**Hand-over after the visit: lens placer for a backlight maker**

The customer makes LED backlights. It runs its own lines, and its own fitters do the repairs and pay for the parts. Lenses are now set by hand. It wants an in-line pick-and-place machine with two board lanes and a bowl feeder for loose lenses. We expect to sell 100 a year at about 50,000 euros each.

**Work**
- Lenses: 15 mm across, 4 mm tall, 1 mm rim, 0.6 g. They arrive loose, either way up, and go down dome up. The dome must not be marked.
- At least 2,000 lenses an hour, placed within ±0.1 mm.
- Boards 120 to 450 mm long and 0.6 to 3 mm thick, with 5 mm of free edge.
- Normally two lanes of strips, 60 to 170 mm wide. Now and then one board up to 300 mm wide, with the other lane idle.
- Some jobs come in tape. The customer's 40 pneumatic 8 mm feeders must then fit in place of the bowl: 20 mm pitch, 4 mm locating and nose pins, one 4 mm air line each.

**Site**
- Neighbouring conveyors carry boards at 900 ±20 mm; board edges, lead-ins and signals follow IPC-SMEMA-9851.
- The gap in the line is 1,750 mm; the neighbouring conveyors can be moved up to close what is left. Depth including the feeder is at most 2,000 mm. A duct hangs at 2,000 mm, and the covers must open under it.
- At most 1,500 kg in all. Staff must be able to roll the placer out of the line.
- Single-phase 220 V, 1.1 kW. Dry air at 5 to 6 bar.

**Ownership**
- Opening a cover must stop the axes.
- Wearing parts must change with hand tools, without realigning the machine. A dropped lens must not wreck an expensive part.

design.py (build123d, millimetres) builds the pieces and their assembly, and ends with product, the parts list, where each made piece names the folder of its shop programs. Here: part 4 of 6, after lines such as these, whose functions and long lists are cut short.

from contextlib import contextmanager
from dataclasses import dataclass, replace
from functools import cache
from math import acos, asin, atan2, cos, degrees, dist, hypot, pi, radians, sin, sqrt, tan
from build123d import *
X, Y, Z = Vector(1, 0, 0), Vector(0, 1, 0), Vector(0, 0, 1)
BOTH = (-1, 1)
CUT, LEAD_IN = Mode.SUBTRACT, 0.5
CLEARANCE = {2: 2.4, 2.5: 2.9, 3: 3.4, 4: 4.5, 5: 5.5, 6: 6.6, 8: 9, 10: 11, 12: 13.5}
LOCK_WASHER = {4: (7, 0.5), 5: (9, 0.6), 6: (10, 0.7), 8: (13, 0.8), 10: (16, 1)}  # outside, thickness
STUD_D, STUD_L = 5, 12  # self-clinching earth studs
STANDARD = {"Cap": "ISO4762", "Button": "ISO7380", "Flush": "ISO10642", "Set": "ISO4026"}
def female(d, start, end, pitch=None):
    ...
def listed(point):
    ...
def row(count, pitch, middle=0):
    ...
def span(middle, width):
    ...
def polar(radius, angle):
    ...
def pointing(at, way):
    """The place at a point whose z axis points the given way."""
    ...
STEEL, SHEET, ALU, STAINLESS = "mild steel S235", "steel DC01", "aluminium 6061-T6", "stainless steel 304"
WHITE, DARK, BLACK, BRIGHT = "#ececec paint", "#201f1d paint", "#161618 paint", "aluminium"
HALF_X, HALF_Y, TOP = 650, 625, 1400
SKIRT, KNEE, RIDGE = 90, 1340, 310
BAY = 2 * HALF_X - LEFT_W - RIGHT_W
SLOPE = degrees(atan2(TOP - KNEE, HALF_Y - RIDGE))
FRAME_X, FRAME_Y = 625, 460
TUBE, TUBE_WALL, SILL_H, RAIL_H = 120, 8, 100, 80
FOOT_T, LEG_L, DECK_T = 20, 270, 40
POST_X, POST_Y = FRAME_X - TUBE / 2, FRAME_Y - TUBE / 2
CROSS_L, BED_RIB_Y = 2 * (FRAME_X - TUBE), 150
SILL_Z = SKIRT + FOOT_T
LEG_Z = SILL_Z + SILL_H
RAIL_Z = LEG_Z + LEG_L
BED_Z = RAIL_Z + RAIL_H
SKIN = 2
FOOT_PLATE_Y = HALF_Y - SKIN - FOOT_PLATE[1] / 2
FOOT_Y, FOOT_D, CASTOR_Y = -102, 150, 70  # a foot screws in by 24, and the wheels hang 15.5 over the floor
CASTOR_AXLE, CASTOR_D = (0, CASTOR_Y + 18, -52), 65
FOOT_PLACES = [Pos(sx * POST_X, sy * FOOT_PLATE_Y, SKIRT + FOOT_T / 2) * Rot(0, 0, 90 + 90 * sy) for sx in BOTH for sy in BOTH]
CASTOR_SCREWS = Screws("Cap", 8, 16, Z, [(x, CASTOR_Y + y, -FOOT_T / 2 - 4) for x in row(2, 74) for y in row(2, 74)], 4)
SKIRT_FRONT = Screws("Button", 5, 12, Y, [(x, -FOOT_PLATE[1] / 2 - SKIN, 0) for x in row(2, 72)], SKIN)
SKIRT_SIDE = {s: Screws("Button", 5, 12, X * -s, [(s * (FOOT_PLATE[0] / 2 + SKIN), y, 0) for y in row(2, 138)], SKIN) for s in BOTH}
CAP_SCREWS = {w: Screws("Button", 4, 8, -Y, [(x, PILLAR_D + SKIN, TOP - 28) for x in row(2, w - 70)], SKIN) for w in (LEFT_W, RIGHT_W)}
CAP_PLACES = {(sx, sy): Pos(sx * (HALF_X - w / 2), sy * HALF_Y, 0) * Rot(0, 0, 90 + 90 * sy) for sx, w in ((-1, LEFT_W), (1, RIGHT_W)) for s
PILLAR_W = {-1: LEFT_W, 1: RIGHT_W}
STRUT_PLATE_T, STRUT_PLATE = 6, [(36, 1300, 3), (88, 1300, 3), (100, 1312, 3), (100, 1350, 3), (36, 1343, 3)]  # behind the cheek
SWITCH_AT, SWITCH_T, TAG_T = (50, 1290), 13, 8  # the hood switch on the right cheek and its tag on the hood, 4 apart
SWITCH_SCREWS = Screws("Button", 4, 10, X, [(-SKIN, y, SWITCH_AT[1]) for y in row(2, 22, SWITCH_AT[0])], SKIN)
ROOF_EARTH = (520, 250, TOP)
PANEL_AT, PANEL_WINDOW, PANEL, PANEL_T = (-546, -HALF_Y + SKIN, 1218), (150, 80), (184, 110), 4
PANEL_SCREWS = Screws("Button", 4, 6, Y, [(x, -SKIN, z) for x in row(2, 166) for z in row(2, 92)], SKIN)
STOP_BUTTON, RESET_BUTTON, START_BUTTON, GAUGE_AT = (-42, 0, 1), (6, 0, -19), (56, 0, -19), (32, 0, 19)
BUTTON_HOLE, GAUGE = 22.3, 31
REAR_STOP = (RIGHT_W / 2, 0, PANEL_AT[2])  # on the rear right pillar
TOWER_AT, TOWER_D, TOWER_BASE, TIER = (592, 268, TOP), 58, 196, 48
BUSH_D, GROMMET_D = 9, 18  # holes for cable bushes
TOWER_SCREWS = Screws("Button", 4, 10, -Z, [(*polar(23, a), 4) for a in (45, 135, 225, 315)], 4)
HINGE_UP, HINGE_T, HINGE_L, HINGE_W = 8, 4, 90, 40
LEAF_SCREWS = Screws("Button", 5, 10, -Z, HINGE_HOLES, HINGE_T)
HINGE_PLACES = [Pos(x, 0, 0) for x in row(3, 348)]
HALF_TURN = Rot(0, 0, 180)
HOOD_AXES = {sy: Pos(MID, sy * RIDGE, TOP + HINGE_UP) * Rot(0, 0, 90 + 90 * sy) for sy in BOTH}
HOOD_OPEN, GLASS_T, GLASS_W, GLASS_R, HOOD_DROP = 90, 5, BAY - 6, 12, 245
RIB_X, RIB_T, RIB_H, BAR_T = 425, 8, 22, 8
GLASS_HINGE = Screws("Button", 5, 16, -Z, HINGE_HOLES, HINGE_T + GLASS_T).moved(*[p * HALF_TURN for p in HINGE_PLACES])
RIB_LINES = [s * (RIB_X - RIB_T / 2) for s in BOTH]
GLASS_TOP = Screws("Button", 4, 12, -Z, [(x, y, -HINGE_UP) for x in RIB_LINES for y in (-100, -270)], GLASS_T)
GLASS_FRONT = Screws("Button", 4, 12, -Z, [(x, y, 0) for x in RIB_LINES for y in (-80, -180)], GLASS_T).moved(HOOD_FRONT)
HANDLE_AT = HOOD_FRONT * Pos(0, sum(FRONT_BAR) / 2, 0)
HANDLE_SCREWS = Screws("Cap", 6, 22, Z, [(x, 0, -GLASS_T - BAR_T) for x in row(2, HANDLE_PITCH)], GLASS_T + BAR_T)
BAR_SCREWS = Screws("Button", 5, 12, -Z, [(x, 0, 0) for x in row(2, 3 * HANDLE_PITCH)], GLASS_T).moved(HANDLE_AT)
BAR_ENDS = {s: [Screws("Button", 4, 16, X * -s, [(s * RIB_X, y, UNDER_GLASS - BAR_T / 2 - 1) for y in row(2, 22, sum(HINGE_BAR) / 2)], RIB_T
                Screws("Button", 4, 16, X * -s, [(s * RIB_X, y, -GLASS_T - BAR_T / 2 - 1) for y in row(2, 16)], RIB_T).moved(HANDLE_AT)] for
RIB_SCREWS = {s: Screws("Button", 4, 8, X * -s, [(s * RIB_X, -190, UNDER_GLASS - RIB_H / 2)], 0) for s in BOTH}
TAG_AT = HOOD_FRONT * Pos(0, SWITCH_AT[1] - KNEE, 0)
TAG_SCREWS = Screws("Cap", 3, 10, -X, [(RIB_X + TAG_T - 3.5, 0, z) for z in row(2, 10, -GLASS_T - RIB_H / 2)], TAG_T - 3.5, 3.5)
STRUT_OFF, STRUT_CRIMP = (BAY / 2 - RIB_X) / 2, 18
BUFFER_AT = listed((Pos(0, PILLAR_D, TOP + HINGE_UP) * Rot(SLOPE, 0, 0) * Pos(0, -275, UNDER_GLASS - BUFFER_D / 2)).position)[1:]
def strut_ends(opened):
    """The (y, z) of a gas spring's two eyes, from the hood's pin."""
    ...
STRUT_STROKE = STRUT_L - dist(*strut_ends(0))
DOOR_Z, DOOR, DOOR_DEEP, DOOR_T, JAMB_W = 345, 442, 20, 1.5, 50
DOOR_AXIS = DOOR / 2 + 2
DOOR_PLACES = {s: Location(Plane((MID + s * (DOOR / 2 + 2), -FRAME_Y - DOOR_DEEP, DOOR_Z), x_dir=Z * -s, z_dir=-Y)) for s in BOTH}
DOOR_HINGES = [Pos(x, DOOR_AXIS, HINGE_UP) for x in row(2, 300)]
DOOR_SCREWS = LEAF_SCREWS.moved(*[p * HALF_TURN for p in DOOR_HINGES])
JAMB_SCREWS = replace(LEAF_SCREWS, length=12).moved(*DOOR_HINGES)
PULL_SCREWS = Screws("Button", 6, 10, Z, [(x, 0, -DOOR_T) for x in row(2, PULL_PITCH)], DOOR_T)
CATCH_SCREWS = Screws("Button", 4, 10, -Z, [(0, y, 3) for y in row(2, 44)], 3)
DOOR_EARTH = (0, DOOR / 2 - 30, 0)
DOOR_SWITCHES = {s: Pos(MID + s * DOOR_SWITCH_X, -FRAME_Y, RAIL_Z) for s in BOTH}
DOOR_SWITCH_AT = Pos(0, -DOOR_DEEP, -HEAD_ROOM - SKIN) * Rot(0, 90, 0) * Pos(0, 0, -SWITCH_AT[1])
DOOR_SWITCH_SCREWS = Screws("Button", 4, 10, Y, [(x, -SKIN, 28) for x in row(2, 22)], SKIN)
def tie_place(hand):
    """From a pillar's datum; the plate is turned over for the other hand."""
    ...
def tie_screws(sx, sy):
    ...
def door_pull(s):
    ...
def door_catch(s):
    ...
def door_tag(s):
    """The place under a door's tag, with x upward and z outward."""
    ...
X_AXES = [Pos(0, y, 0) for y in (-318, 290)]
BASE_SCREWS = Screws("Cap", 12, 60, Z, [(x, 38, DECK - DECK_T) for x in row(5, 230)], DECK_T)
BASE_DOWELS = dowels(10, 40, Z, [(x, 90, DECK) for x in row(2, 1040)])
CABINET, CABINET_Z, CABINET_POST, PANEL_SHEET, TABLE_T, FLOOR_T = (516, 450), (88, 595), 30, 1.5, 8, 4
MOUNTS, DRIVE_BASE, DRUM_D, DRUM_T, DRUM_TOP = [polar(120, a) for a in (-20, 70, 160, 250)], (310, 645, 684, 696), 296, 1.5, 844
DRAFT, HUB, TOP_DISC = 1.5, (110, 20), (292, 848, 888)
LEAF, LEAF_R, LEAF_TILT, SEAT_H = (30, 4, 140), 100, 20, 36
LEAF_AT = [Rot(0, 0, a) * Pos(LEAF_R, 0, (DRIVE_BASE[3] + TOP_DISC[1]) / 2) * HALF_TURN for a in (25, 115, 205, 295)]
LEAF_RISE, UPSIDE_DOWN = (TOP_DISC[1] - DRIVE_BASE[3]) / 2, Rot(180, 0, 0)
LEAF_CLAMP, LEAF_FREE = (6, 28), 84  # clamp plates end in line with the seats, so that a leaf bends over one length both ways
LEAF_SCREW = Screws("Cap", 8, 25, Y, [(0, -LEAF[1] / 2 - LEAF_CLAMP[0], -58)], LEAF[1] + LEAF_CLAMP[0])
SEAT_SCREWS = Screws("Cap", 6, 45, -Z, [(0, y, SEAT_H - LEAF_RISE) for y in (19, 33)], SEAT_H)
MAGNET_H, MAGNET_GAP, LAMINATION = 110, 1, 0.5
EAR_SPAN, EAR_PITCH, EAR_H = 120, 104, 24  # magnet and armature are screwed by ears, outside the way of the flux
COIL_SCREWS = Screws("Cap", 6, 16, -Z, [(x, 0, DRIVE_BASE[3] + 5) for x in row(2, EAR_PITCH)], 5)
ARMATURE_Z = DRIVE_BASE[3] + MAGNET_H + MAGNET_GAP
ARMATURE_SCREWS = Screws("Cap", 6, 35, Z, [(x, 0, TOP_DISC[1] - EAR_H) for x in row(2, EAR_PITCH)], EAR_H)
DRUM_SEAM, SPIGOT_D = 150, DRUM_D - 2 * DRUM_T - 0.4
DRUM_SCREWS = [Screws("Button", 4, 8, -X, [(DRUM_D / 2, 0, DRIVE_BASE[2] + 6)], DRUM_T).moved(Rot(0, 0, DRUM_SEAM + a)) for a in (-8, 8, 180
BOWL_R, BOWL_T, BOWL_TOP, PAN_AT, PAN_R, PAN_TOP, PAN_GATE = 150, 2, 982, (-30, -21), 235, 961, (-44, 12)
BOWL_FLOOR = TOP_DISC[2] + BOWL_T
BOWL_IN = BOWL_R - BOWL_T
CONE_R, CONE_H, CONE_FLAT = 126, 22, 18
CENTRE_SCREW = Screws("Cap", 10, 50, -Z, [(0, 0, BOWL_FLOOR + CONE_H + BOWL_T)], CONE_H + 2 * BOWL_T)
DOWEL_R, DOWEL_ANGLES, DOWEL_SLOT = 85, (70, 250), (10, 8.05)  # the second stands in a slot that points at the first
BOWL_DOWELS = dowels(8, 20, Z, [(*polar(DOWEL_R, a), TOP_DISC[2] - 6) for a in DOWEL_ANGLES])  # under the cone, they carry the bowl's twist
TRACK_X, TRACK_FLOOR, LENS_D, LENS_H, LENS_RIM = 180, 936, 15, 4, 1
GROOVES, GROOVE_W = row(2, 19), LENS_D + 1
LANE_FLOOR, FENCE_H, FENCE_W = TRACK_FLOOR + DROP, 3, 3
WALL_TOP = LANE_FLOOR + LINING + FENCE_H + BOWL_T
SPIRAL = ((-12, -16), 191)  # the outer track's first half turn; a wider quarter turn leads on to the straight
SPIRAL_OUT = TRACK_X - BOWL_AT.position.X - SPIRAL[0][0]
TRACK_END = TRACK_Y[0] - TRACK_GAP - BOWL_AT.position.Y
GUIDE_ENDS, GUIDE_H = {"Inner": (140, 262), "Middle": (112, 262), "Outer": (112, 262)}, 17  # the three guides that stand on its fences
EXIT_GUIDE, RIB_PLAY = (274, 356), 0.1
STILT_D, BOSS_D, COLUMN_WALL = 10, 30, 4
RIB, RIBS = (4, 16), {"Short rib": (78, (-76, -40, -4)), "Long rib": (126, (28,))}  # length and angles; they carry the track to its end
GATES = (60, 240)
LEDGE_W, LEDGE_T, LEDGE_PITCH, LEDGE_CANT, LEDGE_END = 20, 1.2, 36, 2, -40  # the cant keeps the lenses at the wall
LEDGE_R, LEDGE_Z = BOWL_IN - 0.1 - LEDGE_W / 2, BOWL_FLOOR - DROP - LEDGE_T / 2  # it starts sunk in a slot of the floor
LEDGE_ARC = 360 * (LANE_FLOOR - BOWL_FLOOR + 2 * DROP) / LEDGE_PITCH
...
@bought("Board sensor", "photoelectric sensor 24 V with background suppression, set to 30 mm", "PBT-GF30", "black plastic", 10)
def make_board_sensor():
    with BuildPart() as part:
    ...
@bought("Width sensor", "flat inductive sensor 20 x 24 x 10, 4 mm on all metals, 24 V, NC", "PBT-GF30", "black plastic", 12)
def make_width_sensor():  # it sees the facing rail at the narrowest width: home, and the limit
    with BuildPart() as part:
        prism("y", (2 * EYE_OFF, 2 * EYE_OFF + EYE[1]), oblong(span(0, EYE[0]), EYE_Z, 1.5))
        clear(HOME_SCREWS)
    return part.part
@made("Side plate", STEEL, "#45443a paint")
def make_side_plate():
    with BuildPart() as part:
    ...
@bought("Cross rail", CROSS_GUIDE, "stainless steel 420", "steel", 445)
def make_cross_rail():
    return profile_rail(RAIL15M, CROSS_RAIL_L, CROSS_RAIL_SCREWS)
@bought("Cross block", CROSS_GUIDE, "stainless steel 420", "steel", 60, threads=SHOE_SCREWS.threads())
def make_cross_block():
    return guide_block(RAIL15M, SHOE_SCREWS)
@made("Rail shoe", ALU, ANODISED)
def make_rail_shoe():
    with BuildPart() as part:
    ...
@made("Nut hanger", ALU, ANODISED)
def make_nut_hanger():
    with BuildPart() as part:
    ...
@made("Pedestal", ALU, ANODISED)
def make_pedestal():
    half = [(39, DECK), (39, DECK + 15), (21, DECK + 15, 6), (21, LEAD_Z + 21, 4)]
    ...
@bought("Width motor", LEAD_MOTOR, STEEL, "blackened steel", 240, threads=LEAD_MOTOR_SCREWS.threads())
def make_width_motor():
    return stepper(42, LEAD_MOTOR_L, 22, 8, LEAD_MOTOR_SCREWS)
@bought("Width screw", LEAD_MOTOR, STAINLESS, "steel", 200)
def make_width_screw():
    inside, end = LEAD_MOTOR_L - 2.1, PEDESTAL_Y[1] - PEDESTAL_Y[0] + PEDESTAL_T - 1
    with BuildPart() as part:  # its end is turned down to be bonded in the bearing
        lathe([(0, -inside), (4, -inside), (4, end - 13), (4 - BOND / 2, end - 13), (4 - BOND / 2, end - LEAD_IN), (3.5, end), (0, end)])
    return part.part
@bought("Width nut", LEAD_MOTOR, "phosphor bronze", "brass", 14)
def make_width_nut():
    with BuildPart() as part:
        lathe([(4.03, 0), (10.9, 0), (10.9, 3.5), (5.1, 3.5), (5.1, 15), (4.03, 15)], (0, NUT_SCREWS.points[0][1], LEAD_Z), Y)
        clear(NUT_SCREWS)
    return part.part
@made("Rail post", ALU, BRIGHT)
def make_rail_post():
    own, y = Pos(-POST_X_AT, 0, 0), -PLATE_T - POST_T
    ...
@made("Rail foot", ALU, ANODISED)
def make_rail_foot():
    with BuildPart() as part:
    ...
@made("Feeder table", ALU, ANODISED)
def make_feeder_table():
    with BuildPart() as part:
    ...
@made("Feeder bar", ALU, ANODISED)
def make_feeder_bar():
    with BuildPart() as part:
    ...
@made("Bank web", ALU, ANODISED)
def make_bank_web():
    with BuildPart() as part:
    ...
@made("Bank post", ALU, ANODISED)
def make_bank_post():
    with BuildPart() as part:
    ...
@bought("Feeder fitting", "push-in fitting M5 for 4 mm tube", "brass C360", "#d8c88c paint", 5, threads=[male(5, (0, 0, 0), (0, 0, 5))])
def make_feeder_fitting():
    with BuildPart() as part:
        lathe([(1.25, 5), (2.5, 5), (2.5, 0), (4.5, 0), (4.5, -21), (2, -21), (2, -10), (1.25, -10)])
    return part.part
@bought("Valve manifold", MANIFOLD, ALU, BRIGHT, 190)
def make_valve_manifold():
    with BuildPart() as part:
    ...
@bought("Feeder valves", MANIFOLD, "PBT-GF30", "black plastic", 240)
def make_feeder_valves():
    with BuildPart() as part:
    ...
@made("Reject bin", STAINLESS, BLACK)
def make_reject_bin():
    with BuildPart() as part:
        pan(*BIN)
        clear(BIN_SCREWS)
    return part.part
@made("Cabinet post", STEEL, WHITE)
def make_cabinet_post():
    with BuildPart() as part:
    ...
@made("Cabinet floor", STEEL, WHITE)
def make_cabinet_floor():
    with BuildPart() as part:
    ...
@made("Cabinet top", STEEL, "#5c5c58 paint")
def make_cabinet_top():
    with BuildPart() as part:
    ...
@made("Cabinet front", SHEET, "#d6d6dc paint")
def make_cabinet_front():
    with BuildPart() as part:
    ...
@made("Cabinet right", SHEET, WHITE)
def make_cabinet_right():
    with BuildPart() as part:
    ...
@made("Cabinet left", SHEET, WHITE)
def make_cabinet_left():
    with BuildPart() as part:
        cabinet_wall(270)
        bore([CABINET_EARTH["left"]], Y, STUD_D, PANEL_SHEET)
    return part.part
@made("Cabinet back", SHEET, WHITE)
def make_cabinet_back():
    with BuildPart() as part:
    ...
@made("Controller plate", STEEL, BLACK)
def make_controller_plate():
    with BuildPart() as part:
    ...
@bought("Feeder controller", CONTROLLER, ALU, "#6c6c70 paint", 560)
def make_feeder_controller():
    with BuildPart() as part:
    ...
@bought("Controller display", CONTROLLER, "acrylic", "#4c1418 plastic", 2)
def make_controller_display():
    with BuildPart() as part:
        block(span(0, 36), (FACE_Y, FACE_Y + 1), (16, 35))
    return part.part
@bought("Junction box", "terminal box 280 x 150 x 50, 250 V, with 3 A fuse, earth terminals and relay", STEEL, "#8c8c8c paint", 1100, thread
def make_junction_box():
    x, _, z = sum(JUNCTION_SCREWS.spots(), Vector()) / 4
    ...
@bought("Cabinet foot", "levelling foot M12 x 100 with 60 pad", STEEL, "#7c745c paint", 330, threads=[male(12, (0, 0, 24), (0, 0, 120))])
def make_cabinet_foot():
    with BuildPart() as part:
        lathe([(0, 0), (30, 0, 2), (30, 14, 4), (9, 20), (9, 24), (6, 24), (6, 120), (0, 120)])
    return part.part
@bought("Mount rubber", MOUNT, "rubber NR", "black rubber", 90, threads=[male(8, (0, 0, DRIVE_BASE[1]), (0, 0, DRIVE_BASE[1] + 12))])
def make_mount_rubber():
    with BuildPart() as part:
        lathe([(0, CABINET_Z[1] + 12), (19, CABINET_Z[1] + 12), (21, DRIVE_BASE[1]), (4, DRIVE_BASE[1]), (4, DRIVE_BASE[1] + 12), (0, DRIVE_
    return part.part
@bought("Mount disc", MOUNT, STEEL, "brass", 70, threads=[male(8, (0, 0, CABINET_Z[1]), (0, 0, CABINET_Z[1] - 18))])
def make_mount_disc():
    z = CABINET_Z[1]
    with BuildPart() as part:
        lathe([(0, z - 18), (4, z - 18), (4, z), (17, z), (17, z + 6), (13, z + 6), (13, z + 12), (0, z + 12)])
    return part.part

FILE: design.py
@made("Drive base", "cast iron", "#45474f paint")
def make_drive_base():  # the hub under it is what the mill grips
    d, low, shoulder, top = DRIVE_BASE
    with BuildPart() as part:
        lathe([(0, low - HUB[1]), (HUB[0] / 2 - HUB[1] * tan(radians(DRAFT)), low - HUB[1], 2), (HUB[0] / 2, low, 3), (d / 2, low), (d / 2 - (shoulder - low) * tan(radians(DRAFT)), shoulder), (SPIGOT_D / 2, shoulder), (SPIGOT_D / 2, top), (0, top)])
        bore([(x, y, low) for x, y in MOUNTS], Z, 8, 17)
        bore([(*COIL_HOLE, low)], Z, GROMMET_D, top - low)
        tap(COIL_SCREWS, *[SEAT_SCREWS.moved(p) for p in LEAF_AT], *DRUM_SCREWS)
    return part.part


@made("Top disc", ALU, "#dcdcc8 paint")
def make_top_disc():
    d, low, top = TOP_DISC
    with BuildPart() as part:
        boss([(0, 0, low)], Z, d, top - low)
        tap(CENTRE_SCREW, depth=top - low)
        ream(BOWL_DOWELS)
        tap(ARMATURE_SCREWS, *[SEAT_SCREWS.moved(p * UPSIDE_DOWN) for p in LEAF_AT])
    return part.part


LEAN = Rot(-LEAF_TILT, 0, 0)


@made("Spring seat", STEEL, "blackened steel")
def make_spring_seat():
    face = [(z * tan(radians(LEAF_TILT)) + LEAF[1] / 2 / cos(radians(LEAF_TILT)), z) for z in (SEAT_H - LEAF_RISE, -LEAF_RISE)]
    with BuildPart() as part:
        prism("x", span(0, LEAF[0]), [*face, (42, -LEAF_RISE), (42, SEAT_H - LEAF_RISE)])
        clear(SEAT_SCREWS)
        tap(LEAF_SCREW.moved(LEAN))
    return part.part


@made("Leaf spring", "spring steel", "blackened steel")
def make_leaf_spring():
    with BuildPart() as part:
        prism("y", span(0, LEAF[1]), oblong(span(0, LEAF[0]), span(0, LEAF[2]), 3))
        clear(LEAF_SCREW, LEAF_SCREW.moved(UPSIDE_DOWN))
    return part.part


@made("Leaf clamp", STEEL, "blackened steel")
def make_leaf_clamp():
    t, length = LEAF_CLAMP
    with BuildPart() as part:
        prism("y", (-LEAF[1] / 2 - t, -LEAF[1] / 2), oblong(span(0, LEAF[0]), (-LEAF_FREE / 2 - length, -LEAF_FREE / 2), 2))
        clear(LEAF_SCREW)
    return part.part


@bought("Electromagnet", "feeder electromagnet 220 V 0.8 A, E core, potted", STEEL, "blackened steel", 2400)
def make_electromagnet():
    z = DRIVE_BASE[3]
    with BuildPart() as part:
        prism("z", (z, z + 5), oblong(span(0, EAR_SPAN), span(0, 44), 4))
        block(span(0, 84), span(0, 36), (z + 5, z + MAGNET_H))
        prism("z", (z + 30, z + MAGNET_H - 8), oblong(span(0, 56), span(0, 68), 10))
        clear(COIL_SCREWS)
    return part.part


def armature_blank(over=0):
    """Insulated sheets, which lie as those of the magnet's core do; over is what is ground off the back and the pole face."""
    block(span(0, 84), span(0, 36), (ARMATURE_Z - over, TOP_DISC[1]))
    block(span(0, EAR_SPAN), span(0, 36), (TOP_DISC[1] - EAR_H, TOP_DISC[1] + over))


@made("Armature", "electrical steel M400-50A", "steel")
def make_armature():
    with BuildPart() as part:
        armature_blank()
        clear(ARMATURE_SCREWS)
    return part.part


def rolled(centre, radius, t, zs, seam, gap=0.1):
    """A strip rolled into a ring, with its seam at that angle."""
    with BuildSketch(Plane.XY.offset(zs[0]), mode=Mode.PRIVATE) as section:
        with Locations(Pos(*centre) * Rot(0, 0, seam)):
            Circle(radius)
            Circle(radius - t, mode=CUT)
            Rectangle(radius + t, gap, align=(Align.MIN, Align.CENTER), mode=CUT)
    extrude(section.sketch, zs[1] - zs[0], dir=Z)


@made("Drum", SHEET, "#e6e6d2 paint")
def make_drum():
    with BuildPart() as part:
        rolled((0, 0), DRUM_D / 2, DRUM_T, (DRIVE_BASE[2], DRUM_TOP), DRUM_SEAM, 1)
        clear(*[replace(s, grip=DRUM_T + 1) for s in DRUM_SCREWS])
    return part.part


# ---- Bowl and tracks


def sector(radii, angles, zs, mode=Mode.ADD):
    """A part of a ring about the bowl's axis."""
    with BuildSketch(Plane.XZ.rotated((0, 0, angles[0])), mode=Mode.PRIVATE) as section:
        with Locations((sum(radii) / 2, sum(zs) / 2)):
            Rectangle(radii[1] - radii[0], zs[1] - zs[0])
    revolve(section.sketch, Axis.Z, angles[1] - angles[0], mode=mode)


def from_gate(k, angles):
    return [GATES[k] + a for a in angles]

def pan_plate(stock=0):
    """The pan's floor; stock is what the laser leaves on the walls of the dowel's slot."""
    boss([(*PAN_AT, TOP_DISC[2])], Z, 2 * (PAN_R - BOWL_T), BOWL_T)
    clear(CENTRE_SCREW)
    ream(replace(BOWL_DOWELS, points=BOWL_DOWELS.points[:1]))
    with BuildSketch(Plane.XY.offset(TOP_DISC[2]), mode=Mode.PRIVATE) as slot:
        with Locations(polar(DOWEL_R, DOWEL_ANGLES[1])):
            SlotOverall(*[size - 2 * stock for size in DOWEL_SLOT], rotation=DOWEL_ANGLES[1])
    extrude(slot.sketch, BOWL_T, dir=Z, mode=CUT)
    for k in (0, 1):  # the ledges' feet are welded into these slots from below, and dressed flush
        sector(span(LEDGE_R, LEDGE_W + 0.2), from_gate(k, (LEDGE_START - 0.1, LEDGE_START + LEDGE_SLOT)), (TOP_DISC[2], BOWL_FLOOR), CUT)


@made("Pan floor", STAINLESS, "#12917c paint")
def make_pan_floor():
    with BuildPart() as part:
        pan_plate()
    return part.part


def rib_place(angle):
    return Rot(0, 0, angle) * Pos(BOWL_R, 0, LANE_FLOOR - BOWL_T - RIB[1])


@made("Pan wall", STAINLESS, "#12917c paint")
def make_pan_wall():  # notched for the track, and slotted for its ribs
    middle = PAN_R - BOWL_T / 2
    with BuildPart() as part:
        rolled(PAN_AT, PAN_R, BOWL_T, (TOP_DISC[2], PAN_TOP), 120)
        gate(PAN_AT, PAN_GATE, (LANE_FLOOR - BOWL_T, PAN_TOP))
        for angle in (a for _, angles in RIBS.values() for a in angles if a > PAN_GATE[0]):
            skew = asin(Vector(PAN_AT).cross(Vector(polar(1, angle))).Z / middle)
            slot = (RIB[0] + RIB_PLAY) / cos(skew) + BOWL_T * abs(tan(skew))
            gate(PAN_AT, span(angle + degrees(skew), degrees(slot / middle)), (rib_place(angle).position.Z, PAN_TOP))
    return part.part


def gate(centre, angles, zs):
    """Cuts a wall away between two angles."""
    prism("z", zs, [centre, *[(centre[0] + x, centre[1] + y) for x, y in (polar(2 * PAN_R, a) for a in angles)]], CUT)


@made("Bowl wall", STAINLESS, "#12917c paint")
def make_bowl_wall():  # lined with green polyurethane
    with BuildPart() as part:
        rolled((0, 0), BOWL_R, BOWL_T, (BOWL_FLOOR, WALL_TOP), 150)
        for k in (0, 1):
            gate((0, 0), from_gate(k, GATE_ARC), (LANE_FLOOR - BOWL_T, WALL_TOP))
            gate((0, 0), from_gate(k, (WIPER_ARC[0] - 0.1, WIPER_ARC[1] + 0.1)), (WALL_TOP - BOWL_T, WALL_TOP))
        gate((0, 0), RETURN_ARC, (BOWL_FLOOR, BOWL_FLOOR + RETURN_H))
    return part.part


@made("Bowl rim", STAINLESS, "#12917c paint")
def make_bowl_rim():  # welded on and dressed flush; it roofs the gates, and holds back a lens that rides on another
    with BuildPart() as part:
        rolled((0, 0), BOWL_R, BOWL_T, (WALL_TOP, BOWL_TOP), 150)
    return part.part


@made("Ledge", STAINLESS, "#12917c paint")
def make_ledge():  # one strip, wound on edge
    with BuildPart() as part:
        with BuildLine():
            path = Helix(LEDGE_PITCH, LEDGE_PITCH * LEDGE_ARC / 360, LEDGE_R)
        with BuildSketch(Plane(path @ 0, x_dir=X, z_dir=path % 0)):
            Rectangle(LEDGE_W, LEDGE_T, rotation=LEDGE_CANT)
        sweep(path=path, is_frenet=True)
    return part.part


@made("Wiper", STAINLESS, "#12917c paint")
def make_wiper():
    with BuildPart() as part:
        sector((WIPER_R - 5, BOWL_R + 3), span(0, WIPER_ARC[1] - WIPER_ARC[0]), (0, BOWL_T))
        block((0, WIPER_R), span(0, BOWL_R), (0, BOWL_T), CUT)
    return part.part


@made("Scoop", STAINLESS, "#12917c paint")
def make_scoop():  # its tip runs out along the pan's wall
    with BuildPart() as part:
        with BuildSketch():
            with BuildLine():
                face = ThreePointArc(*SCOOP)
                back = ThreePointArc(*[face @ t + (face @ t - face.arc_center).normalized() * SCOOP_W for t in (0, 0.5, 1)])
                for t in (0, 1):
                    Line(face @ t, back @ t)
            make_face()
            with Locations(PAN_AT):
                Circle(PAN_R - BOWL_T - 0.1, mode=Mode.INTERSECT)
        extrude(amount=SCOOP_H, dir=Z)
    return part.part


def track_rib(name):
    with BuildPart() as part:
        block((0, RIBS[name][0]), span(0, RIB[0]), (0, RIB[1]))
    return part.part


@made("Short rib", STAINLESS, "steel")
def make_short_rib():
    return track_rib("Short rib")


@made("Long rib", STAINLESS, "steel")
def make_long_rib():
    return track_rib("Long rib")


@made("Bowl cone", STAINLESS, "#12917c paint")
def make_bowl_cone():
    slope = atan2(CONE_H, CONE_R - CONE_FLAT)
    with BuildPart() as part:
        lathe([(CLEARANCE[10] / 2, CONE_H), (CONE_FLAT, CONE_H), (CONE_R, 0), (CONE_R + BOWL_T * sin(slope), BOWL_T * cos(slope)), (CONE_FLAT + BOWL_T * tan(slope / 2), CONE_H + BOWL_T), (CLEARANCE[10] / 2, CONE_H + BOWL_T)])
    return part.part


@made("Bowl boss", STAINLESS, "steel")
def make_bowl_boss():
    with BuildPart() as part:
        lathe(oblong((CLEARANCE[10] / 2, BOSS_D / 2), (0, CONE_H)))
    return part.part


def groove_band(k, offsets, height):
    """A strip between two offsets from the middle of groove k, from its gate to the straight track."""
    with BuildSketch(mode=Mode.PRIVATE) as band:
        with BuildLine():
            ends = []
            for off in offsets:
                arcs = [CenterArc(b.centre, b.radius + off, b.start, b.end - b.start) for b in groove_line(k)]
                ends.append((arcs[0] @ 0, Line(arcs[-1] @ 1, ((arcs[-1] @ 1).X, TRACK_END)) @ 1))
            for a, b in zip(*ends):
                Line(a, b)
        make_face()
    extrude(band.sketch, height, dir=Z)


def before_gate(k, inside, height):
    """Cuts away what the wall stands for, ahead of gate k."""
    sector((inside, BOWL_R + 5), from_gate(k, (-10, GATE_ARC[0] + 0.1)), (0, height), CUT)


def inner_fence(k):
    """It leads the lenses out through gate k, and starts with a funnel."""
    (length, inward), (back, face) = FUNNEL, [GATE_R + off for off in INNER_FENCE]
    groove_band(k, INNER_FENCE, FENCE_H)
    corners = [(face, 0), (back, 0), (back - inward, -length), (face - inward, -length)]
    prism("z", (0, FENCE_H), [tuple(Vector(p).rotate(Axis.Z, GATES[k]))[:2] for p in corners])


INNER_FENCE, OUTER_FENCE = (-GROOVE_W / 2 - FENCE_W, -GROOVE_W / 2), (GROOVE_W / 2, GROOVE_W / 2 + FENCE_W)


@made("Outer track", STAINLESS, "steel")
def make_outer_track():  # its two tails reach in through the gates, as the selectors' shelves; they are lined to just outside the gates
    inside = GATE_R + INNER_FENCE[0]
    with BuildPart() as part:
        for k in (0, 1):
            groove_band(k, (INNER_FENCE[0] - 0.5, OUTER_FENCE[1] + 0.5), BOWL_T)
            sector((inside - 0.5, BOWL_IN - 0.1), from_gate(k, (LEDGE_END + 0.2, 0)), (0, BOWL_T))
            sector((GATE_R, BOWL_IN - 0.1), from_gate(k, (-1, GATE_ARC[0])), (0, BOWL_T))
            before_gate(k, BOWL_IN - 0.1, BOWL_T)
            bore([(*polar(SHELF_R - SCALLOP_R, GATES[k] + SCALLOP_AT), 0)], Z, 2 * SCALLOP_R, BOWL_T)
    return part.part


@made("Inner fence", STAINLESS, "steel")
def make_inner_fence():
    with BuildPart() as part:
        inner_fence(0)
    return part.part


@made("Middle fence", STAINLESS, "steel")
def make_middle_fence():
    with BuildPart() as part:
        groove_band(0, OUTER_FENCE, FENCE_H)
        before_gate(0, GATE_R, FENCE_H)
        inner_fence(1)
    return part.part


@made("Outer fence", STAINLESS, "steel")
def make_outer_fence():
    with BuildPart() as part:
        groove_band(1, OUTER_FENCE, FENCE_H)
        before_gate(1, GATE_R, FENCE_H)
    return part.part


def track_guide(name, offset):
    with BuildPart() as part:
        sector(span(SPIRAL[1] + offset, BOWL_T), GUIDE_ENDS[name], (0, GUIDE_H))
    return part.part


@made("Inner guide", STAINLESS, "steel")
def make_inner_guide():
    return track_guide("Inner", 2 * GROOVES[0])


@made("Exit guide", STAINLESS, "steel")
def make_exit_guide():  # it carries the pan's wall on, where the track leaves the pan
    with BuildPart() as part:
        sector(span(SPIRAL_OUT + 2 * GROOVES[1], BOWL_T), EXIT_GUIDE, (0, PAN_TOP - LANE_FLOOR - FENCE_H))
    return part.part


@made("Middle guide", STAINLESS, "steel")
def make_middle_guide():
    return track_guide("Middle", 0)


@made("Outer guide", STAINLESS, "steel")
def make_outer_guide():
    return track_guide("Outer", 2 * GROOVES[1])


@made("Stilt", STAINLESS, "steel")
def make_stilt():
    with BuildPart() as part:
        boss([(0, 0, 0)], Z, STILT_D, LANE_FLOOR - BOWL_T - BOWL_FLOOR)
    return part.part


@made("Stand foot", STEEL, "#6c6a5c paint")
def make_stand_foot():
    with BuildPart() as part:
        prism("z", (CABINET_Z[1], STAND_Z[0]), oblong(span(0, 96), span(0, 128), 4))
        clear(STAND_SCREWS)
    return part.part


@made("Stand column", STEEL, "#6c6a5c paint")
def make_stand_column():
    with BuildPart() as part:
        tube(COLUMN - 14, COLUMN + 16, COLUMN_WALL, STAND_Z[1] - STAND_Z[0])
    return part.part


@made("Stand head", STEEL, "#6c6a5c paint")
def make_stand_head():
    with BuildPart() as part:
        prism("z", STAND_Z[1:], oblong(span(0, 70), span(0, 136), 4))
        bore([(x, y, STAND_Z[1]) for x, y in STAND_RODS], Z, CLEARANCE[8], STAND_Z[2] - STAND_Z[1])
    return part.part


@bought("Stand rod", "ROD M8x120", STEEL, "zinc steel", 38)
def make_stand_rod():
    with BuildPart() as part:
        boss([(0, 0, 0)], -Z, 8, STAND_ROD_L)
    return part.part


VIBRATOR = "linear feeder drive 220 V 0.2 A, 170 x 66 x 120"
COVER_STUDS = [(y, VIBRATOR_Z[1] + 11) for y in (-16, 16)]


@bought("Vibrator base", VIBRATOR, "cast iron", "#2c5c9c paint", 2300, threads=[female(8, (x, y, VIBRATOR_Z[0]), (x, y, VIBRATOR_Z[0] + 18)) for x, y in STAND_RODS])
def make_vibrator_base():
    with BuildPart() as part:
        prism("x", span(0, 66), [(-85, VIBRATOR_Z[0]), (85, VIBRATOR_Z[0]), (85, VIBRATOR_Z[1] - 10), (75, VIBRATOR_Z[1]), (-85, VIBRATOR_Z[1])])
        bore([(x, y, VIBRATOR_Z[0]) for x, y in STAND_RODS], Z, 8, 18)
    return part.part


@bought("Vibrator body", VIBRATOR, STEEL, "steel", 1500)
def make_vibrator_body():
    _, low, top = VIBRATOR_Z
    with BuildPart() as part:
        for y in (-62, 70):
            prism("x", span(0, 40), [(y, low), (y + 4, low), (y - 10, top), (y - 14, top)])
        prism("x", span(0, 52), [(-70, top - 22), (61, top - 22), (58, top), (-74, top)])
        prism("y", (-35, 25), oblong(span(0, 44), (low, top - 23), 5))
        block(span(0, 30), (-62, 72), (low, low + 4))
        prism("x", (-TRACK_W / 2 - UPSTAND_T, -TRACK_W / 2), oblong((-70, 54), (top - 1.5, top + 19)))
        clear(TRACK_SCREWS)
        for s in BOTH:
            boss([(s * 22, y, z) for y, z in COVER_STUDS], X * s, 4, 7)
            boss([(s * 29, y, z) for y, z in COVER_STUDS], X * s, 8, 2.5)
    return part.part


@bought("Vibrator cover", VIBRATOR, STEEL, "#e6e6d8 paint", 150)
def make_vibrator_cover():
    _, low, top = VIBRATOR_Z
    with BuildPart() as part:
        prism("x", span(0, 3), [(-60, low + 2, 2), (76, low + 2, 2), (62, top - 2, 2), (-74, top - 2, 2)])
        bore([(-1.5, y, z) for y in (-14, 18) for z in (low + 30, low + 60)], X, 9, 3)
        bore([(-1.5, y, z) for y, z in COVER_STUDS], X, 4.5, 3)
    return part.part


@made("Straight track", ALU, BRIGHT)
def make_straight_track():
    (start, end), (wider, along) = TRACK_SPAN, FLARE
    with BuildPart() as part:
        block(span(0, TRACK_W), TRACK_SPAN, (VIBRATOR_Z[2], TRACK_TOP))
        for x in GROOVES:
            half = [(GROOVE_W / 2 + wider, start), (GROOVE_W / 2, start + along), (GROOVE_W / 2, end)]
            prism("z", (TRACK_FLOOR, TRACK_TOP), [(x + u, y) for u, y in half] + [(x - u, y) for u, y in half[::-1]], CUT)
        block(span(0, TRACK_W), (end - NEST_L, end), (TRACK_FLOOR, TRACK_TOP), CUT)
        tap(TRACK_SCREWS, STRIP_SCREWS, NEST_SCREWS.moved(NEST_AT))
    return part.part


@made("Track cover", STAINLESS, "steel")
def make_track_cover():  # it clears the domes by less than a rim, so that no rim climbs another; a pin clears a jam through its slots
    with BuildPart() as part:
        prism("z", (TRACK_TOP, TRACK_TOP + STRIP_T), oblong(span(0, TRACK_W), STRIP_SPAN, 2))
        with BuildSketch(Plane.XY.offset(TRACK_TOP)):
            with Locations(*[(x, y) for x in GROOVES for y in row(3, 124, sum(STRIP_SPAN) / 2)]):
                SlotOverall(110, 3, rotation=90)
        extrude(amount=STRIP_T, mode=CUT)
        clear(STRIP_SCREWS)
    return part.part


@made("Pick nest", "acetal (POM)", "#d8d8d8 plastic")
def make_pick_nest():  # it closes the grooves on the track's own floor, so that the lenses cross no joint
    with BuildPart() as part:
        block(span(0, TRACK_W), (0, NEST_L), (TRACK_FLOOR, TRACK_TOP))
        for x in GROOVES:
            block(span(x, GROOVE_W + 0.4), (0, POCKET_Y), (TRACK_FLOOR, TRACK_TOP), CUT)
            bore([(x, POCKET_Y, TRACK_TOP)], -Z, GROOVE_W + 0.4, TRACK_TOP - TRACK_FLOOR)
        clear(NEST_SCREWS)
    return part.part


@bought("Lens", "LED backlight lens 15 x 4", "acrylic", "#e4e0e4 plastic", 0.6, prop=True)
def make_lens():
    with BuildPart() as part:
        lathe([(0, 0), (LENS_D / 2, 0), (LENS_D / 2, LENS_RIM), (LENS_D / 2 - 1, LENS_RIM), (LENS_D / 2 - 2, LENS_H, 3), (0, LENS_H)])
    return part.part


# ---- Electrics and air


def back_openings():
    bore([MAINS_AT], -Y, 16, SKIN)
    bore([AIR_AT], -Y, 15, SKIN)
    bore([BACK_EARTH], -Y, STUD_D, SKIN)
    bore([MAIN_SWITCH_AT, CONSOLE_AT], -Y, BUTTON_HOLE, SKIN)
    clear(FAN_SCREWS, REGULATOR_SCREWS)
    with BuildSketch(Plane.XZ.offset(-FRAME_Y), mode=Mode.PRIVATE) as vents:
        with Locations(*[(x, z) for x in (FAN_AT[0], -FAN_AT[0]) for z in row(9, 10, FAN_AT[2])]):
            SlotOverall(84, 5)
    extrude(vents.sketch, SKIN, dir=Y, mode=CUT)


@made("Electrical plate", STEEL, "zinc steel")
def make_electrical_plate():
    with BuildPart() as part:
        prism("z", (-TRAY[2], 0), oblong(span(0, TRAY[0]), span(0, TRAY[1]), 6))
        clear(TRAY_SCREWS.moved(ELECTRICS_AT.inverse()))
        tap(*[case_screws(name).moved(*case_places(name)) for name in CASES], DIN_SCREWS.moved(DIN_AT), GRIP_SCREWS.moved(GRIP_AT), EARTH_SCREWS.moved(EARTH_AT), depth=TRAY[2])
        spacer_threads(IO_BOARD, IO_BOARD_AT, TRAY[2])
    return part.part


@made("Gland bracket", SHEET, "zinc steel")
def make_gland_bracket():
    with BuildPart() as part:
        folded("x", span(0, GRIP_W), [(-26, 0), (0, 0), (0, GRIP_H)], SKIN)
        bore(GRIP_GLANDS, -Y, 16, SKIN)
        clear(GRIP_SCREWS)
    return part.part


def cased(name, fins=0):
    """A unit in a sheet case with a foot at each end, cooling fins on top and sockets in its front."""
    (width, length, height), plugs = CASES[name][0], len(CASES[name][2])
    with BuildPart() as part:
        prism("z", (0, 2), oblong(span(0, width), span(0, length + 28), 3))
        block(span(0, width), span(0, length), (2, height))
        if fins:
            with Locations(*[(x, 0, height) for x in row(fins, width / (fins + 1))]):
                Box(width / (fins + 1) / 2, length, 16, mode=CUT)
        with Locations(*[(x, -length / 2, height / 2) for x in row(plugs, width / plugs)]):
            Box(0.6 * width / plugs, 8, 12, mode=CUT)
        clear(case_screws(name))
    return part.part


@bought("Computer", "fanless industrial PC with 12-axis motion card and two camera ports, 220 V 120 W", ALU, BLACK, 4200)
def make_computer():
    return cased("Computer", 14)


@bought("Servo drive", "linear servo drive 220 V, 2.8 A, peak 8.4 A, with 24 V logic supply, quick stop, safe torque off and dynamic brake", "PC-ABS V0", "#30343c plastic", 1200)
def make_servo_drive():
    return cased("Servo drive", 4)


@bought("Stepper drive", "four-axis stepper drive 24 V, 2 A a phase, with its own logic supply, encoder and home inputs", ALU, BLACK, 480)
def make_stepper_drive():
    return cased("Stepper drive", 7)


@bought("Power supply", "switching power supply 220 V to 24 V 10 A, fused", ALU, BRIGHT, 750)
def make_power_supply():
    return cased("Power supply")


@bought("Mains filter", "mains filter 250 V 10 A", STEEL, "zinc steel", 320)
def make_mains_filter():
    return cased("Mains filter")


@bought("Valve island", "island of four 3/2 solenoid valves, 24 V 1 W each", ALU, "#8c9094 paint", 420)
def make_valve_island():
    return cased("Valve island", 3)


@bought("DIN rail", "top-hat rail 35 x 7.5 x 440", "galvanised steel DX51D", "zinc steel", 150)
def make_din_rail():  # top-hat rail 35 x 7.5 to EN 60715
    with BuildPart() as part:
        folded("x", span(0, DIN_L), [(-17.5, 6.5), (-13.5, 6.5, 0.8), (-13.5, 0, 0.8), (13.5, 0, 0.8), (13.5, 6.5, 0.8), (17.5, 6.5)], 1)
        clear(DIN_SCREWS)
    return part.part


def din_unit(name):
    _, width, length, height = DIN_UNITS[name]
    half = [(length / 2, 4), (length / 2, 0.6 * height), (22.5, 0.6 * height), (22.5, height)]
    with BuildPart() as part:
        prism("x", span(0, width), half + [(-y, z) for y, z in half[::-1]])
        prism("x", span(0, width), [(-17.5, 4), (-16.8, 6.45), (-17.55, 6.45), (-17.55, 7.5), (17.55, 7.5), (17.55, 6.45), (16.8, 6.45), (17.5, 4)], CUT)
    return part.part


@bought("Breaker", "two-pole circuit breaker and isolator 250 V C10, for DIN rail", "PA6 V0", "#e0e0e0 plastic", 220)
def make_breaker():
    return din_unit("Breaker")


@bought("Contactor", "three-pole contactor 250 V 18 A with mirror contact, 24 V coil, for DIN rail", "PA6 V0", "#50545c plastic", 480)
def make_contactor():
    return din_unit("Contactor")


@bought("Safety relay", "two-channel safety relay 24 V with manual reset, prompt and 0.3 s delayed contacts, for DIN rail", "PA6 V0", "#e8c010 plastic", 320)
def make_safety_relay():
    return din_unit("Safety relay")


@bought("Terminals", "row of 28 two-tier through, fused and earth terminals 250 V 16 A, for DIN rail", "PA6 V0", "#8c8c84 plastic", 450)
def make_terminals():
    return din_unit("Terminals")


@bought("Sensor terminals", "row of 14 three-tier sensor terminals 24 V with bridged supply, for DIN rail", "PA6 V0", "#8c8c84 plastic", 190)
def make_sensor_terminals():
    return din_unit("Sensor terminals")


@bought("Earth bar", "brass earth bar with eight screw terminals", "brass C360", "brass", 130)
def make_earth_bar():
    length, width, height = EARTH_BAR
    with BuildPart() as part:
        block(span(0, length), span(0, width), (0, height))
        bore([(x, 0, height) for x in EARTH_WAYS], -Z, 4.5, height - 3)
        clear(EARTH_SCREWS)
    return part.part


@bought("Main switch", "two-pole rotary main switch 250 V 20 A, for padlocks and a 22 mm hole", "PA6 V0", "#d2201e plastic", 110, threads=BUTTON_THREAD)
def make_main_switch():
    with BuildPart() as part:
        lathe([(0, -48), (10.5, -48), (10.5, -14), (11, -14), (11, 0), (0, 0)])
        prism("z", (0, 8), oblong(span(0, 48), span(0, 48), 5))
        boss([(0, 0, 8)], Z, 42, 10)
        prism("z", (18, 32), oblong(span(0, 10), span(0, 40), 3))
    return part.part


@bought("Console socket", "panel socket for the operator's screen and USB keyboard, for a 22 mm hole", "PA6", "black plastic", 30, threads=BUTTON_THREAD)
def make_console_socket():
    with BuildPart() as part:
        lathe([(0, -30), (10.5, -30), (10.5, -14), (11, -14), (11, 0), (14.5, 0), (14.5, 4, 1), (0, 4)])
        with Locations(*[(0, y, 4) for y in row(2, 8)]):
            Box(14, 5, 18, mode=CUT)
    return part.part


@made("IO board", "FR4", "green plastic")
def make_io_board():
    return bare_board(IO_BOARD)


@bought("Gland nut", "lock nut M16 x 1.5 for a cable gland", "brass C360", "chrome", 5, threads=[female(16, (0, 0, 0), (0, 0, 4), 1.5)])
def make_gland_nut():
    return ring(16, 22, 4)


@bought("Fan", "fan 120 x 25, 24 V 3 W, with finger guard", "PBT-GF30", "black plastic", 160, threads=FAN_SCREWS.threads())
def make_fan():
    with BuildPart() as part:
        prism("y", (FRAME_Y - 25, FRAME_Y), oblong(span(FAN_AT[0], 120), span(FAN_AT[2], 120), 6))
        bore([FAN_AT], -Y, 114, 22)
        boss([(FAN_AT[0], FRAME_Y - 25, FAN_AT[2])], Y, 44, 22)
        with Locations(*[(FAN_AT[0], FRAME_Y - 23.5, FAN_AT[2] + z) for z in row(8, 11)]):
            Box(76, 3, 7, mode=CUT)
        boss([(FAN_AT[0], FRAME_Y - 25, FAN_AT[2])], Y, 44, 3)
        tapped(FAN_SCREWS)
    return part.part


@bought("Air regulator", "filter regulator 0 to 8 bar with relieving shut-off and 8 mm push-in inlet", ALU, "#c8c8c4 paint", 260, threads=REGULATOR_SCREWS.threads())
def make_air_regulator():  # outside, where its knob and its drain are at hand
    x, _, z = AIR_AT
    with BuildPart() as part:
        block(span(x, 42), (BACK_Y, BACK_Y + 42), (z - 12, z + 38))
        lathe([(0, -55), (17, -55, 8), (17, 38), (14, 38), (14, 72, 2), (0, 72)], (x, BACK_Y + 21, z))
        boss([AIR_AT], -Y, 14, 16)
        boss([(x, BACK_Y + 42, z)], Y, 14, 14)
        tapped(REGULATOR_SCREWS)
    return part.part


@bought("Line plug", "14-pin round line handshake plug, 24 V", "PA6", "#e8b818 plastic", 30)
def make_line_plug():
    with BuildPart() as part:
        lathe([(0, 0), (5, 0), (9, -14), (9, -48), (6, -48), (6, -60), (0, -60)])
    return part.part


@bought("Mains plug", "moulded three-pin plug 250 V 10 A", "PVC", "black plastic", 50)
def make_mains_plug():
    with BuildPart() as part:
        lathe([(0, 0), (6, 0), (8, -20), (PLUG_R, -28), (PLUG_R, -48), (0, -48)])
        with Locations((0, 0, -57)), PolarLocations(8.7, 3):
            Box(6.3, 1.5, 18)
    return part.part


@bought("Sensor plug", "3-pin sensor plug, 24 V", "PA6", "white plastic", 4)
def make_sensor_plug():
    with BuildPart() as part:
        lathe([(0, 0), (3, 0), (6, -10), (6, -28), (0, -28)])
    return part.part


@bought("Cable hook", "self-adhesive hook 40 x 16", "ABS", "white plastic", 4)
def make_cable_hook():
    with BuildPart() as part:
        prism("y", span(0, 16), [(0, 0), (16, 0, 5), (16, 16), (13, 16), (13, 3, 2), (3, 3, 2), (3, 40), (0, 40)])
    return part.part


# ==================== Places, joints and order of assembly ====================


PLACES, BODIES, JOINS, ORDER = {}, {"frame": []}, [], []
JOINTS, STOPS, LOOPS, COUPLES, FOLLOWERS, DRIVES, TOOLS, SPRINGS, SLINGS, CABLES = ([] for _ in range(10))
NOW = {"datum": Location(), "body": "frame", "steps": ORDER}


def point(p):
    return listed((NOW["datum"] * Pos(Vector(p))).position)


def heading(way):
    return listed((NOW["datum"] * Pos(way)).position - NOW["datum"].position)


@contextmanager
def on(body=None, datum=Location()):
    """What follows belongs to that body, and is placed from that datum."""
    before = dict(NOW)
    NOW.update(body=body or NOW["body"], datum=NOW["datum"] * datum)
    yield
    NOW.update(before)


@contextmanager
def group(name, come=Z, travel=300, path=None):
    """What follows is built aside and goes in as one."""
    outer, NOW["steps"] = NOW["steps"], []
    yield
    outer.append({"group": name, "steps": NOW["steps"]})
    NOW["steps"] = outer
    step(["@" + name], come, travel, path)


def step(names, come=Z, travel=60, path=None, **more):
    if path and len(path) == 1:
        come, travel, path = Vector(path[0]).normalized(), round(Vector(path[0]).length, 3), None
    way = {"path": [heading(Vector(move)) for move in path]} if path else {"from": heading(come), "travel": travel} if come else {}
    NOW["steps"].append({"put": names, **way, **more})


def copy(name, place=Location(), body=None):
    PLACES.setdefault(name, []).append(NOW["datum"] * place)
    BODIES.setdefault(body or NOW["body"], []).append(label := f"{name}-{len(PLACES[name])}")
    return label


def put(name, *places, come=Z, travel=60, path=None, **joined):
    """One step of assembly: copies of a piece, and how they are joined to what is there (weld=..., press=...)."""
    names = [copy(name, place) for place in places or [Location()]]
    step(names, come, travel, path)
    for how, others in joined.items():
        JOINS.extend([a, b, how] for a in names for b in ([others] if isinstance(others, str) else others))
    return names if len(names) > 1 else names[0]


def unit(*parts, come=Z, travel=60, path=None):
    """The parts of one bought unit, each as (piece, place, body), in one step."""
    names = [copy(*part) for part in parts]
    step(names, come, travel, path)
    return names

def screw(*groups, then=(), aside=None):
    """Drives screws in; then is the rest of their way out of a closed room, aside what is slid off them meanwhile.

    Those on the bridge and in pulleys and pinions are set with thread locker."""
    for s in groups:
        name = f"{s.kind} screw M{s.d:g}x{s.length:g}"
        PIECES[name] = {"bought": f"{STANDARD[s.kind]} M{s.d:g}x{s.length:g}"}
        put(name, *[pointing(p, -s.way) for p in s.spots()], path=[s.way * -(s.length + s.sunk + 2), *then])
        if aside:
            NOW["steps"][-1]["aside"] = {name: heading(move) for name, move in aside.items()}


def lock_washers(d, points, way, travel=5, then=()):
    outside, t = LOCK_WASHER[d]
    PIECES[f"Lock washer M{d}"] = {"bought": f"ribbed lock washer M{d}, {outside} x {t}", "material": "spring steel", "finish": "blackened steel", "grams": round(0.0037 * outside ** 2 * t, 2)}
    put(f"Lock washer M{d}", *[pointing(p, way) for p in points], path=[way * travel, *then])


def screw_locked(*groups, then=()):
    """Screws that are shaken, each on a ribbed washer."""
    for s in groups:
        lock_washers(s.d, s.spots(), -s.way, s.sunk + 5, then)
        screw(replace(s, points=s.spots(-LOCK_WASHER[s.d][1])), then=then)


def earth_stud(at, way, t, sheet):
    """A stud pressed flush into a sheet from its far face, on masked metal; a ribbed washer and a nut hold the lead's ring."""
    PIECES["Earth stud"] = {"bought": f"STUD M{STUD_D}x{STUD_L}"}
    put("Earth stud", pointing(at, way), come=-way, travel=STUD_L + 2, press=sheet)
    lock_washers(STUD_D, [Vector(at) + way * t], way, STUD_L)
    nuts(STUD_D, [Vector(at) + way * (t + LOCK_WASHER[STUD_D][1])], way, STUD_L)


def screw_rail(screws, blocks, along):
    """A rail's two halves in turn, with its blocks slid to the other half; along holds their two moves."""
    half = len(screws.points) // 2
    for points, move in zip((screws.points[:half], screws.points[half:]), along):
        screw(replace(screws, points=points), aside=move and dict.fromkeys(blocks, move))


def pin(s, into):
    name = f"Dowel pin {s.d}x{s.length}"
    PIECES[name] = {"bought": f"ISO2338 {s.d}x{s.length}"}
    put(name, *[pointing(p, s.way) for p in s.spots()], come=s.way, travel=s.length, press=into)


def nuts(d, points, way, travel=20, locking=False):
    name = f"{'Lock nut' if locking else 'Nut'} M{d}"
    PIECES[name] = {"bought": f"{'ISO7040' if locking else 'ISO4032'} M{d}"}
    return put(name, *[pointing(p, way) for p in points], come=way, travel=travel)


def clinch(s, sheet, t):
    PIECES[f"Clinch nut M{s.d}"] = {"bought": f"CLINCH M{s.d}"}
    put(f"Clinch nut M{s.d}", *[pointing(p, s.way) for p in s.spots(s.grip + t)], come=s.way, travel=5, press=sheet)


def joint(name, kind, moves, at, axis, limits=None, base=None, **more):
    JOINTS.append({"name": name, "type": kind, "on": base or NOW["body"], "moves": moves, "at": point(at), "axis": heading(axis), **({"range": list(limits)} if limits else {}), **more})


def stop(name, at, a, b):
    STOPS.append({"joint": name, "at": at, "between": [a, b]})


def drive(name, by, rated, peak, speed, **more):
    DRIVES.append({"joint": name, "by": list(by), "rated": rated, "peak": peak, "speed": speed, **more})


def copies(name, piece):
    return [place * piece for place in PLACES[name]]


def fit_castor(k, screws):
    fork, wheel = f"castor fork {k}", f"castor wheel {k}"
    unit(("Castor",), ("Castor fork", Location(), fork), ("Castor wheel", Location(), wheel), come=-Z)
    screw(screws)
    joint(fork, "hinge", fork, (0, CASTOR_Y, -FOOT_T / 2 - 6), Z)
    joint(wheel, "hinge", wheel, CASTOR_AXLE, X, base=fork)


def weld_frame():
    plates = put("Foot plate", *FOOT_PLACES)
    sills = {s: put("Side sill", Pos(s * POST_X, 0, SILL_Z + SILL_H / 2) * ALONG_Y, weld=plates[s + 1:s + 3]) for s in BOTH}
    lower = [put("Front sill", FRONT_SILL, travel=150, weld=sills.values()), put("Back sill", BACK_SILL, travel=150, weld=sills.values())]
    legs = {s: put("Frame leg", *[Pos(s * POST_X, y, LEG_Z + LEG_L / 2) for y in row(3, POST_Y)], weld=sills[s]) for s in BOTH}
    rails = {s: put("Side rail", Pos(s * POST_X, 0, RAIL_Z + RAIL_H / 2) * ALONG_Y, weld=legs[s]) for s in BOTH}
    upper = [put("Front rail", FRONT_RAIL, travel=120, weld=rails.values()), put("Back rail", BACK_RAIL, travel=120, weld=rails.values())]
    sides = [put("Side sill", Pos(s * POST_X, 0, BED_Z + SILL_H / 2) * ALONG_Y, weld=rails[s]) for s in BOTH]
    ribs = put("Bed rib", *[Pos(0, s * y, BED_Z + SILL_H / 2) * ALONG_X for y in (POST_Y, BED_RIB_Y) for s in BOTH], travel=150, weld=sides)
    put("Deck", weld=sides + ribs)
    put("Jamb", *DOOR_PLACES.values(), come=-Y, weld=[lower[0], upper[0]])
    for k, place in enumerate(FOOT_PLACES, 1):
        with on(datum=place):
            fit_castor(k, CASTOR_SCREWS)
            unit(*[(name, Pos(0, FOOT_Y, -SKIRT - FOOT_T / 2)) for name in ("Foot pad", "Foot stud")], come=-Z, travel=80)
            nuts(24, [(0, FOOT_Y, FOOT_T / 2)], Z, 40)


def fit_button(name, at, way, t):
    put(name, pointing(at, way), come=way)
    put("Button nut", pointing(Vector(at) - way * t, -way), come=-way)


def fit_pillars():
    for (sx, sy), name in {(1, -1): "Front right", (-1, -1): "Front left", (1, 1): "Rear right", (-1, 1): "Rear left"}.items():
        width, hand = PILLAR_W[sx], -sx * sy
        with on(datum=Pos(sx * HALF_X, sy * HALF_Y, 0) * Rot(0, 0, 90 + 90 * sy)):
            inner = -hand * width
            with group(f"{name.lower()} pillar", path=[Z * 25, X * 20 * hand, Y * -500]):
                wall = put(f"{name} pillar")
                cap = put("Left cap" if sx < 0 else "Right cap", Pos(inner / 2, 0, 0), travel=120, weld=wall)
                cheek = put("Cheek", Pos(inner + hand * SKIN / 2, 0, 0), come=X * -hand, weld=[wall, cap])
                put("Strut plate", Pos(inner + hand * (SKIN + STRUT_PLATE_T / 2), 0, 0), come=X * hand, travel=30, weld=cheek)
                put("Pillar tie", tie_place(hand), come=(Y - X * hand).normalized(), weld=wall)
                clinch(CAP_SCREWS[width].moved(Pos(inner / 2, 0, 0)), cap, SKIN)
                put("Hood buffer", pointing((inner, *BUFFER_AT), X * -hand), come=X * -hand)
                if sx > 0:
                    place = Pos(inner, 0, 0) if hand < 0 else Pos(inner, 2 * SWITCH_AT[0], 0) * HALF_TURN
                    put("Hood switch", place, come=X * -hand)
                    screw(SWITCH_SCREWS.moved(place))
                if name == "Rear right":
                    fit_button("Stop button", REAR_STOP, -Y, SKIN)
                if name == "Front left":
                    with on(datum=Pos(Vector(PANEL_AT) + (HALF_X, HALF_Y, 0))):
                        panel = put("Button panel", path=[Y * 60, X * 25, Y * 340])
                        screw(PANEL_SCREWS)
                        for piece, at in (("Stop button", STOP_BUTTON), ("Reset button", RESET_BUTTON), ("Start button", START_BUTTON)):
                            fit_button(piece, at, -Y, PANEL_T)
                        put("Pressure switch", Pos(GAUGE_AT), come=-Y, snap=panel)
            foot = Pos(hand * (POST_X - HALF_X), HALF_Y - FOOT_PLATE_Y, SKIRT + FOOT_T / 2)
            screw(SKIRT_FRONT.moved(foot), SKIRT_SIDE[hand].moved(foot))
        screw(tie_screws(sx, sy), then=[Z * 450, Y * -250 * sy, X * 150 * sx])
    with group("roof"):
        roof = put("Roof", Pos(0, 0, TOP))
        for screws in roof_screws():
            clinch(screws, roof, SKIN)
        put("Cable bush", pointing(Vector(TOWER_AT) - Z * SKIN, -Z), come=-Z, travel=10, press=roof)
        earth_stud(ROOF_EARTH, -Z, SKIN, roof)
    screw(*[CAP_SCREWS[PILLAR_W[sx]].moved(place) for (sx, _), place in CAP_PLACES.items()], then=[Z * -60])
    with on(datum=Pos(TOWER_AT)):
        unit(("Tower stem",), *[(f"{colour} lamp", Pos(0, 0, TOWER_BASE + k * TIER)) for k, colour in enumerate(("Green", "Amber", "Red"))])
        for s in BOTH:
            screw(replace(TOWER_SCREWS, points=[p for p in TOWER_SCREWS.points if s * p[0] > 0]), then=[X * 40 * s])


def fit_hood(name, sy):
    raised = Rot(SLOPE - HOOD_OPEN, 0, 0)
    with on(datum=HOOD_AXES[sy]):
        for place in HINGE_PLACES:
            hinge = unit(("Hinge leaf", place), ("Hinge flap", raised * place * HALF_TURN, name))
        screw(LEAF_SCREWS.moved(*HINGE_PLACES))
        with on(name, raised):
            with group(name, -Z, 100):
                put("Hinge bar")
                put("Hood rib", Pos(RIB_LINES[0], 0, 0), come=-X)
                screw(BAR_ENDS[-1][0])
                put("Front bar", HANDLE_AT, come=X)
                put("Hood rib", Pos(RIB_LINES[1], 0, 0), come=X)
                screw(BAR_ENDS[-1][1], *BAR_ENDS[1], *RIB_SCREWS.values())
                glazing = put("Glazing", come=(Z - Y).normalized())
                screw(GLASS_TOP, GLASS_FRONT, BAR_SCREWS)
                with on(datum=TAG_AT * Rot(0, 0, 90 + 90 * sy)):
                    put("Hood tag", come=X)
                    screw(TAG_SCREWS)
                with on(datum=HANDLE_AT):
                    put("Hood handle")
                    screw(HANDLE_SCREWS)
            screw(GLASS_HINGE)
        foot, head = strut_ends(HOOD_OPEN)
        lean = Rot(-degrees(atan2(head[0] - foot[0], head[1] - foot[1])), 0, 0)
        for s, side in ((-1, "left"), (1, "right")):
            strut, x, turn = f"{name} {side}", s * (RIB_X + STRUT_OFF), lean * Rot(0, 0, 90 - 90 * s)
            pair = unit(("Gas cylinder", Pos(x, *head) * turn, f"{strut} cylinder"), ("Gas rod", Pos(x, *foot) * turn, f"{strut} rod"), come=(Z - Y).normalized(), travel=40)
            put("Pivot stud", pointing((s * BAY / 2, *foot), X * -s), come=X * -s, travel=30)
            with on(name):
                put("Pivot stud", pointing((s * RIB_X, *head), X * s), come=X * s, travel=30)
            joint(f"{strut} eye", "hinge", f"{strut} rod", (x, *foot), X)
            joint(f"{strut} stroke", "slide", f"{strut} cylinder", (x, *head), (lean * Pos(Z)).position, (-STRUT_STROKE - 2, 0), f"{strut} rod")
            LOOPS.append({"between": [name, f"{strut} cylinder"], "at": point((x, *head)), "axis": heading(X)})
        joint(name, "hinge", name, (0, 0, 0), X, (0, HOOD_OPEN), holds_by=hinge)
        stop(name, 0, *pair)
        stop(name, HOOD_OPEN, glazing, f"Hood buffer-{2 + sy}")


def fit_doors():
    for s, name in ((-1, "left door"), (1, "right door")):
        with on(datum=DOOR_SWITCHES[s]):
            with group(f"{name} switch", -Y, 80):
                put("Switch bracket")
                put("Hood switch", DOOR_SWITCH_AT, come=-Z)
                screw(SWITCH_SCREWS.moved(DOOR_SWITCH_AT))
            screw(DOOR_SWITCH_SCREWS)
        with on(datum=DOOR_PLACES[s]):
            catch = put("Door catch", door_catch(s))
            screw(CATCH_SCREWS.moved(door_catch(s)))
            with on(name), group(name, travel=80):
                leaf = put(name.capitalize())
                put("Tag shelf", door_tag(s), come=-Z, weld=leaf)
                clinch(DOOR_SCREWS, leaf, DOOR_T)
                earth_stud(DOOR_EARTH, -Z, DOOR_T, leaf)
                put("Door pull", door_pull(s))
                screw(PULL_SCREWS.moved(door_pull(s)))
                with on(datum=door_tag(s) * Pos(-RIB_X, 0, 0)):
                    put("Hood tag", come=X)
                    screw(TAG_SCREWS)
            for place in DOOR_HINGES:
                unit(("Hinge leaf", place), ("Hinge flap", place * HALF_TURN, name), travel=30)
            screw(JAMB_SCREWS)
            with on(name):
                screw(DOOR_SCREWS)
            joint(name, "hinge", name, (0, DOOR_AXIS, HINGE_UP), -X, (0, DOOR_SWING), holds_by=[leaf, catch])
            stop(name, 0, leaf, catch)


def fit_x_bases():
    pin(BASE_DOWELS.moved(*X_AXES), "Deck-1")
    put("X base", *X_AXES, travel=120)
    screw(BASE_SCREWS.moved(*X_AXES))


def fit_limit_sensor(at, way, t):
    put("Limit sensor", pointing(at, way), come=-way)
    put("Sensor nut", pointing(Vector(at) - way * t, -way), come=-way)


def fit_absorber(axis, at, way, stroke, striker):
    """Its spring pushes the plunger out, as far as the striker lets it."""
    name = f"{axis.lower()} plunger {len(PLACES.get(f'{axis} plunger', [])) + 1}"
    _, rod = unit((f"{axis} absorber", pointing(at, way)), (f"{axis} plunger", pointing(at, way), name), come=-way, travel=90)
    joint(name, "slide", name, at, way, (-stroke, 0))
    FOLLOWERS.append({"joint": name, "between": [rod, striker], "toward": 1})
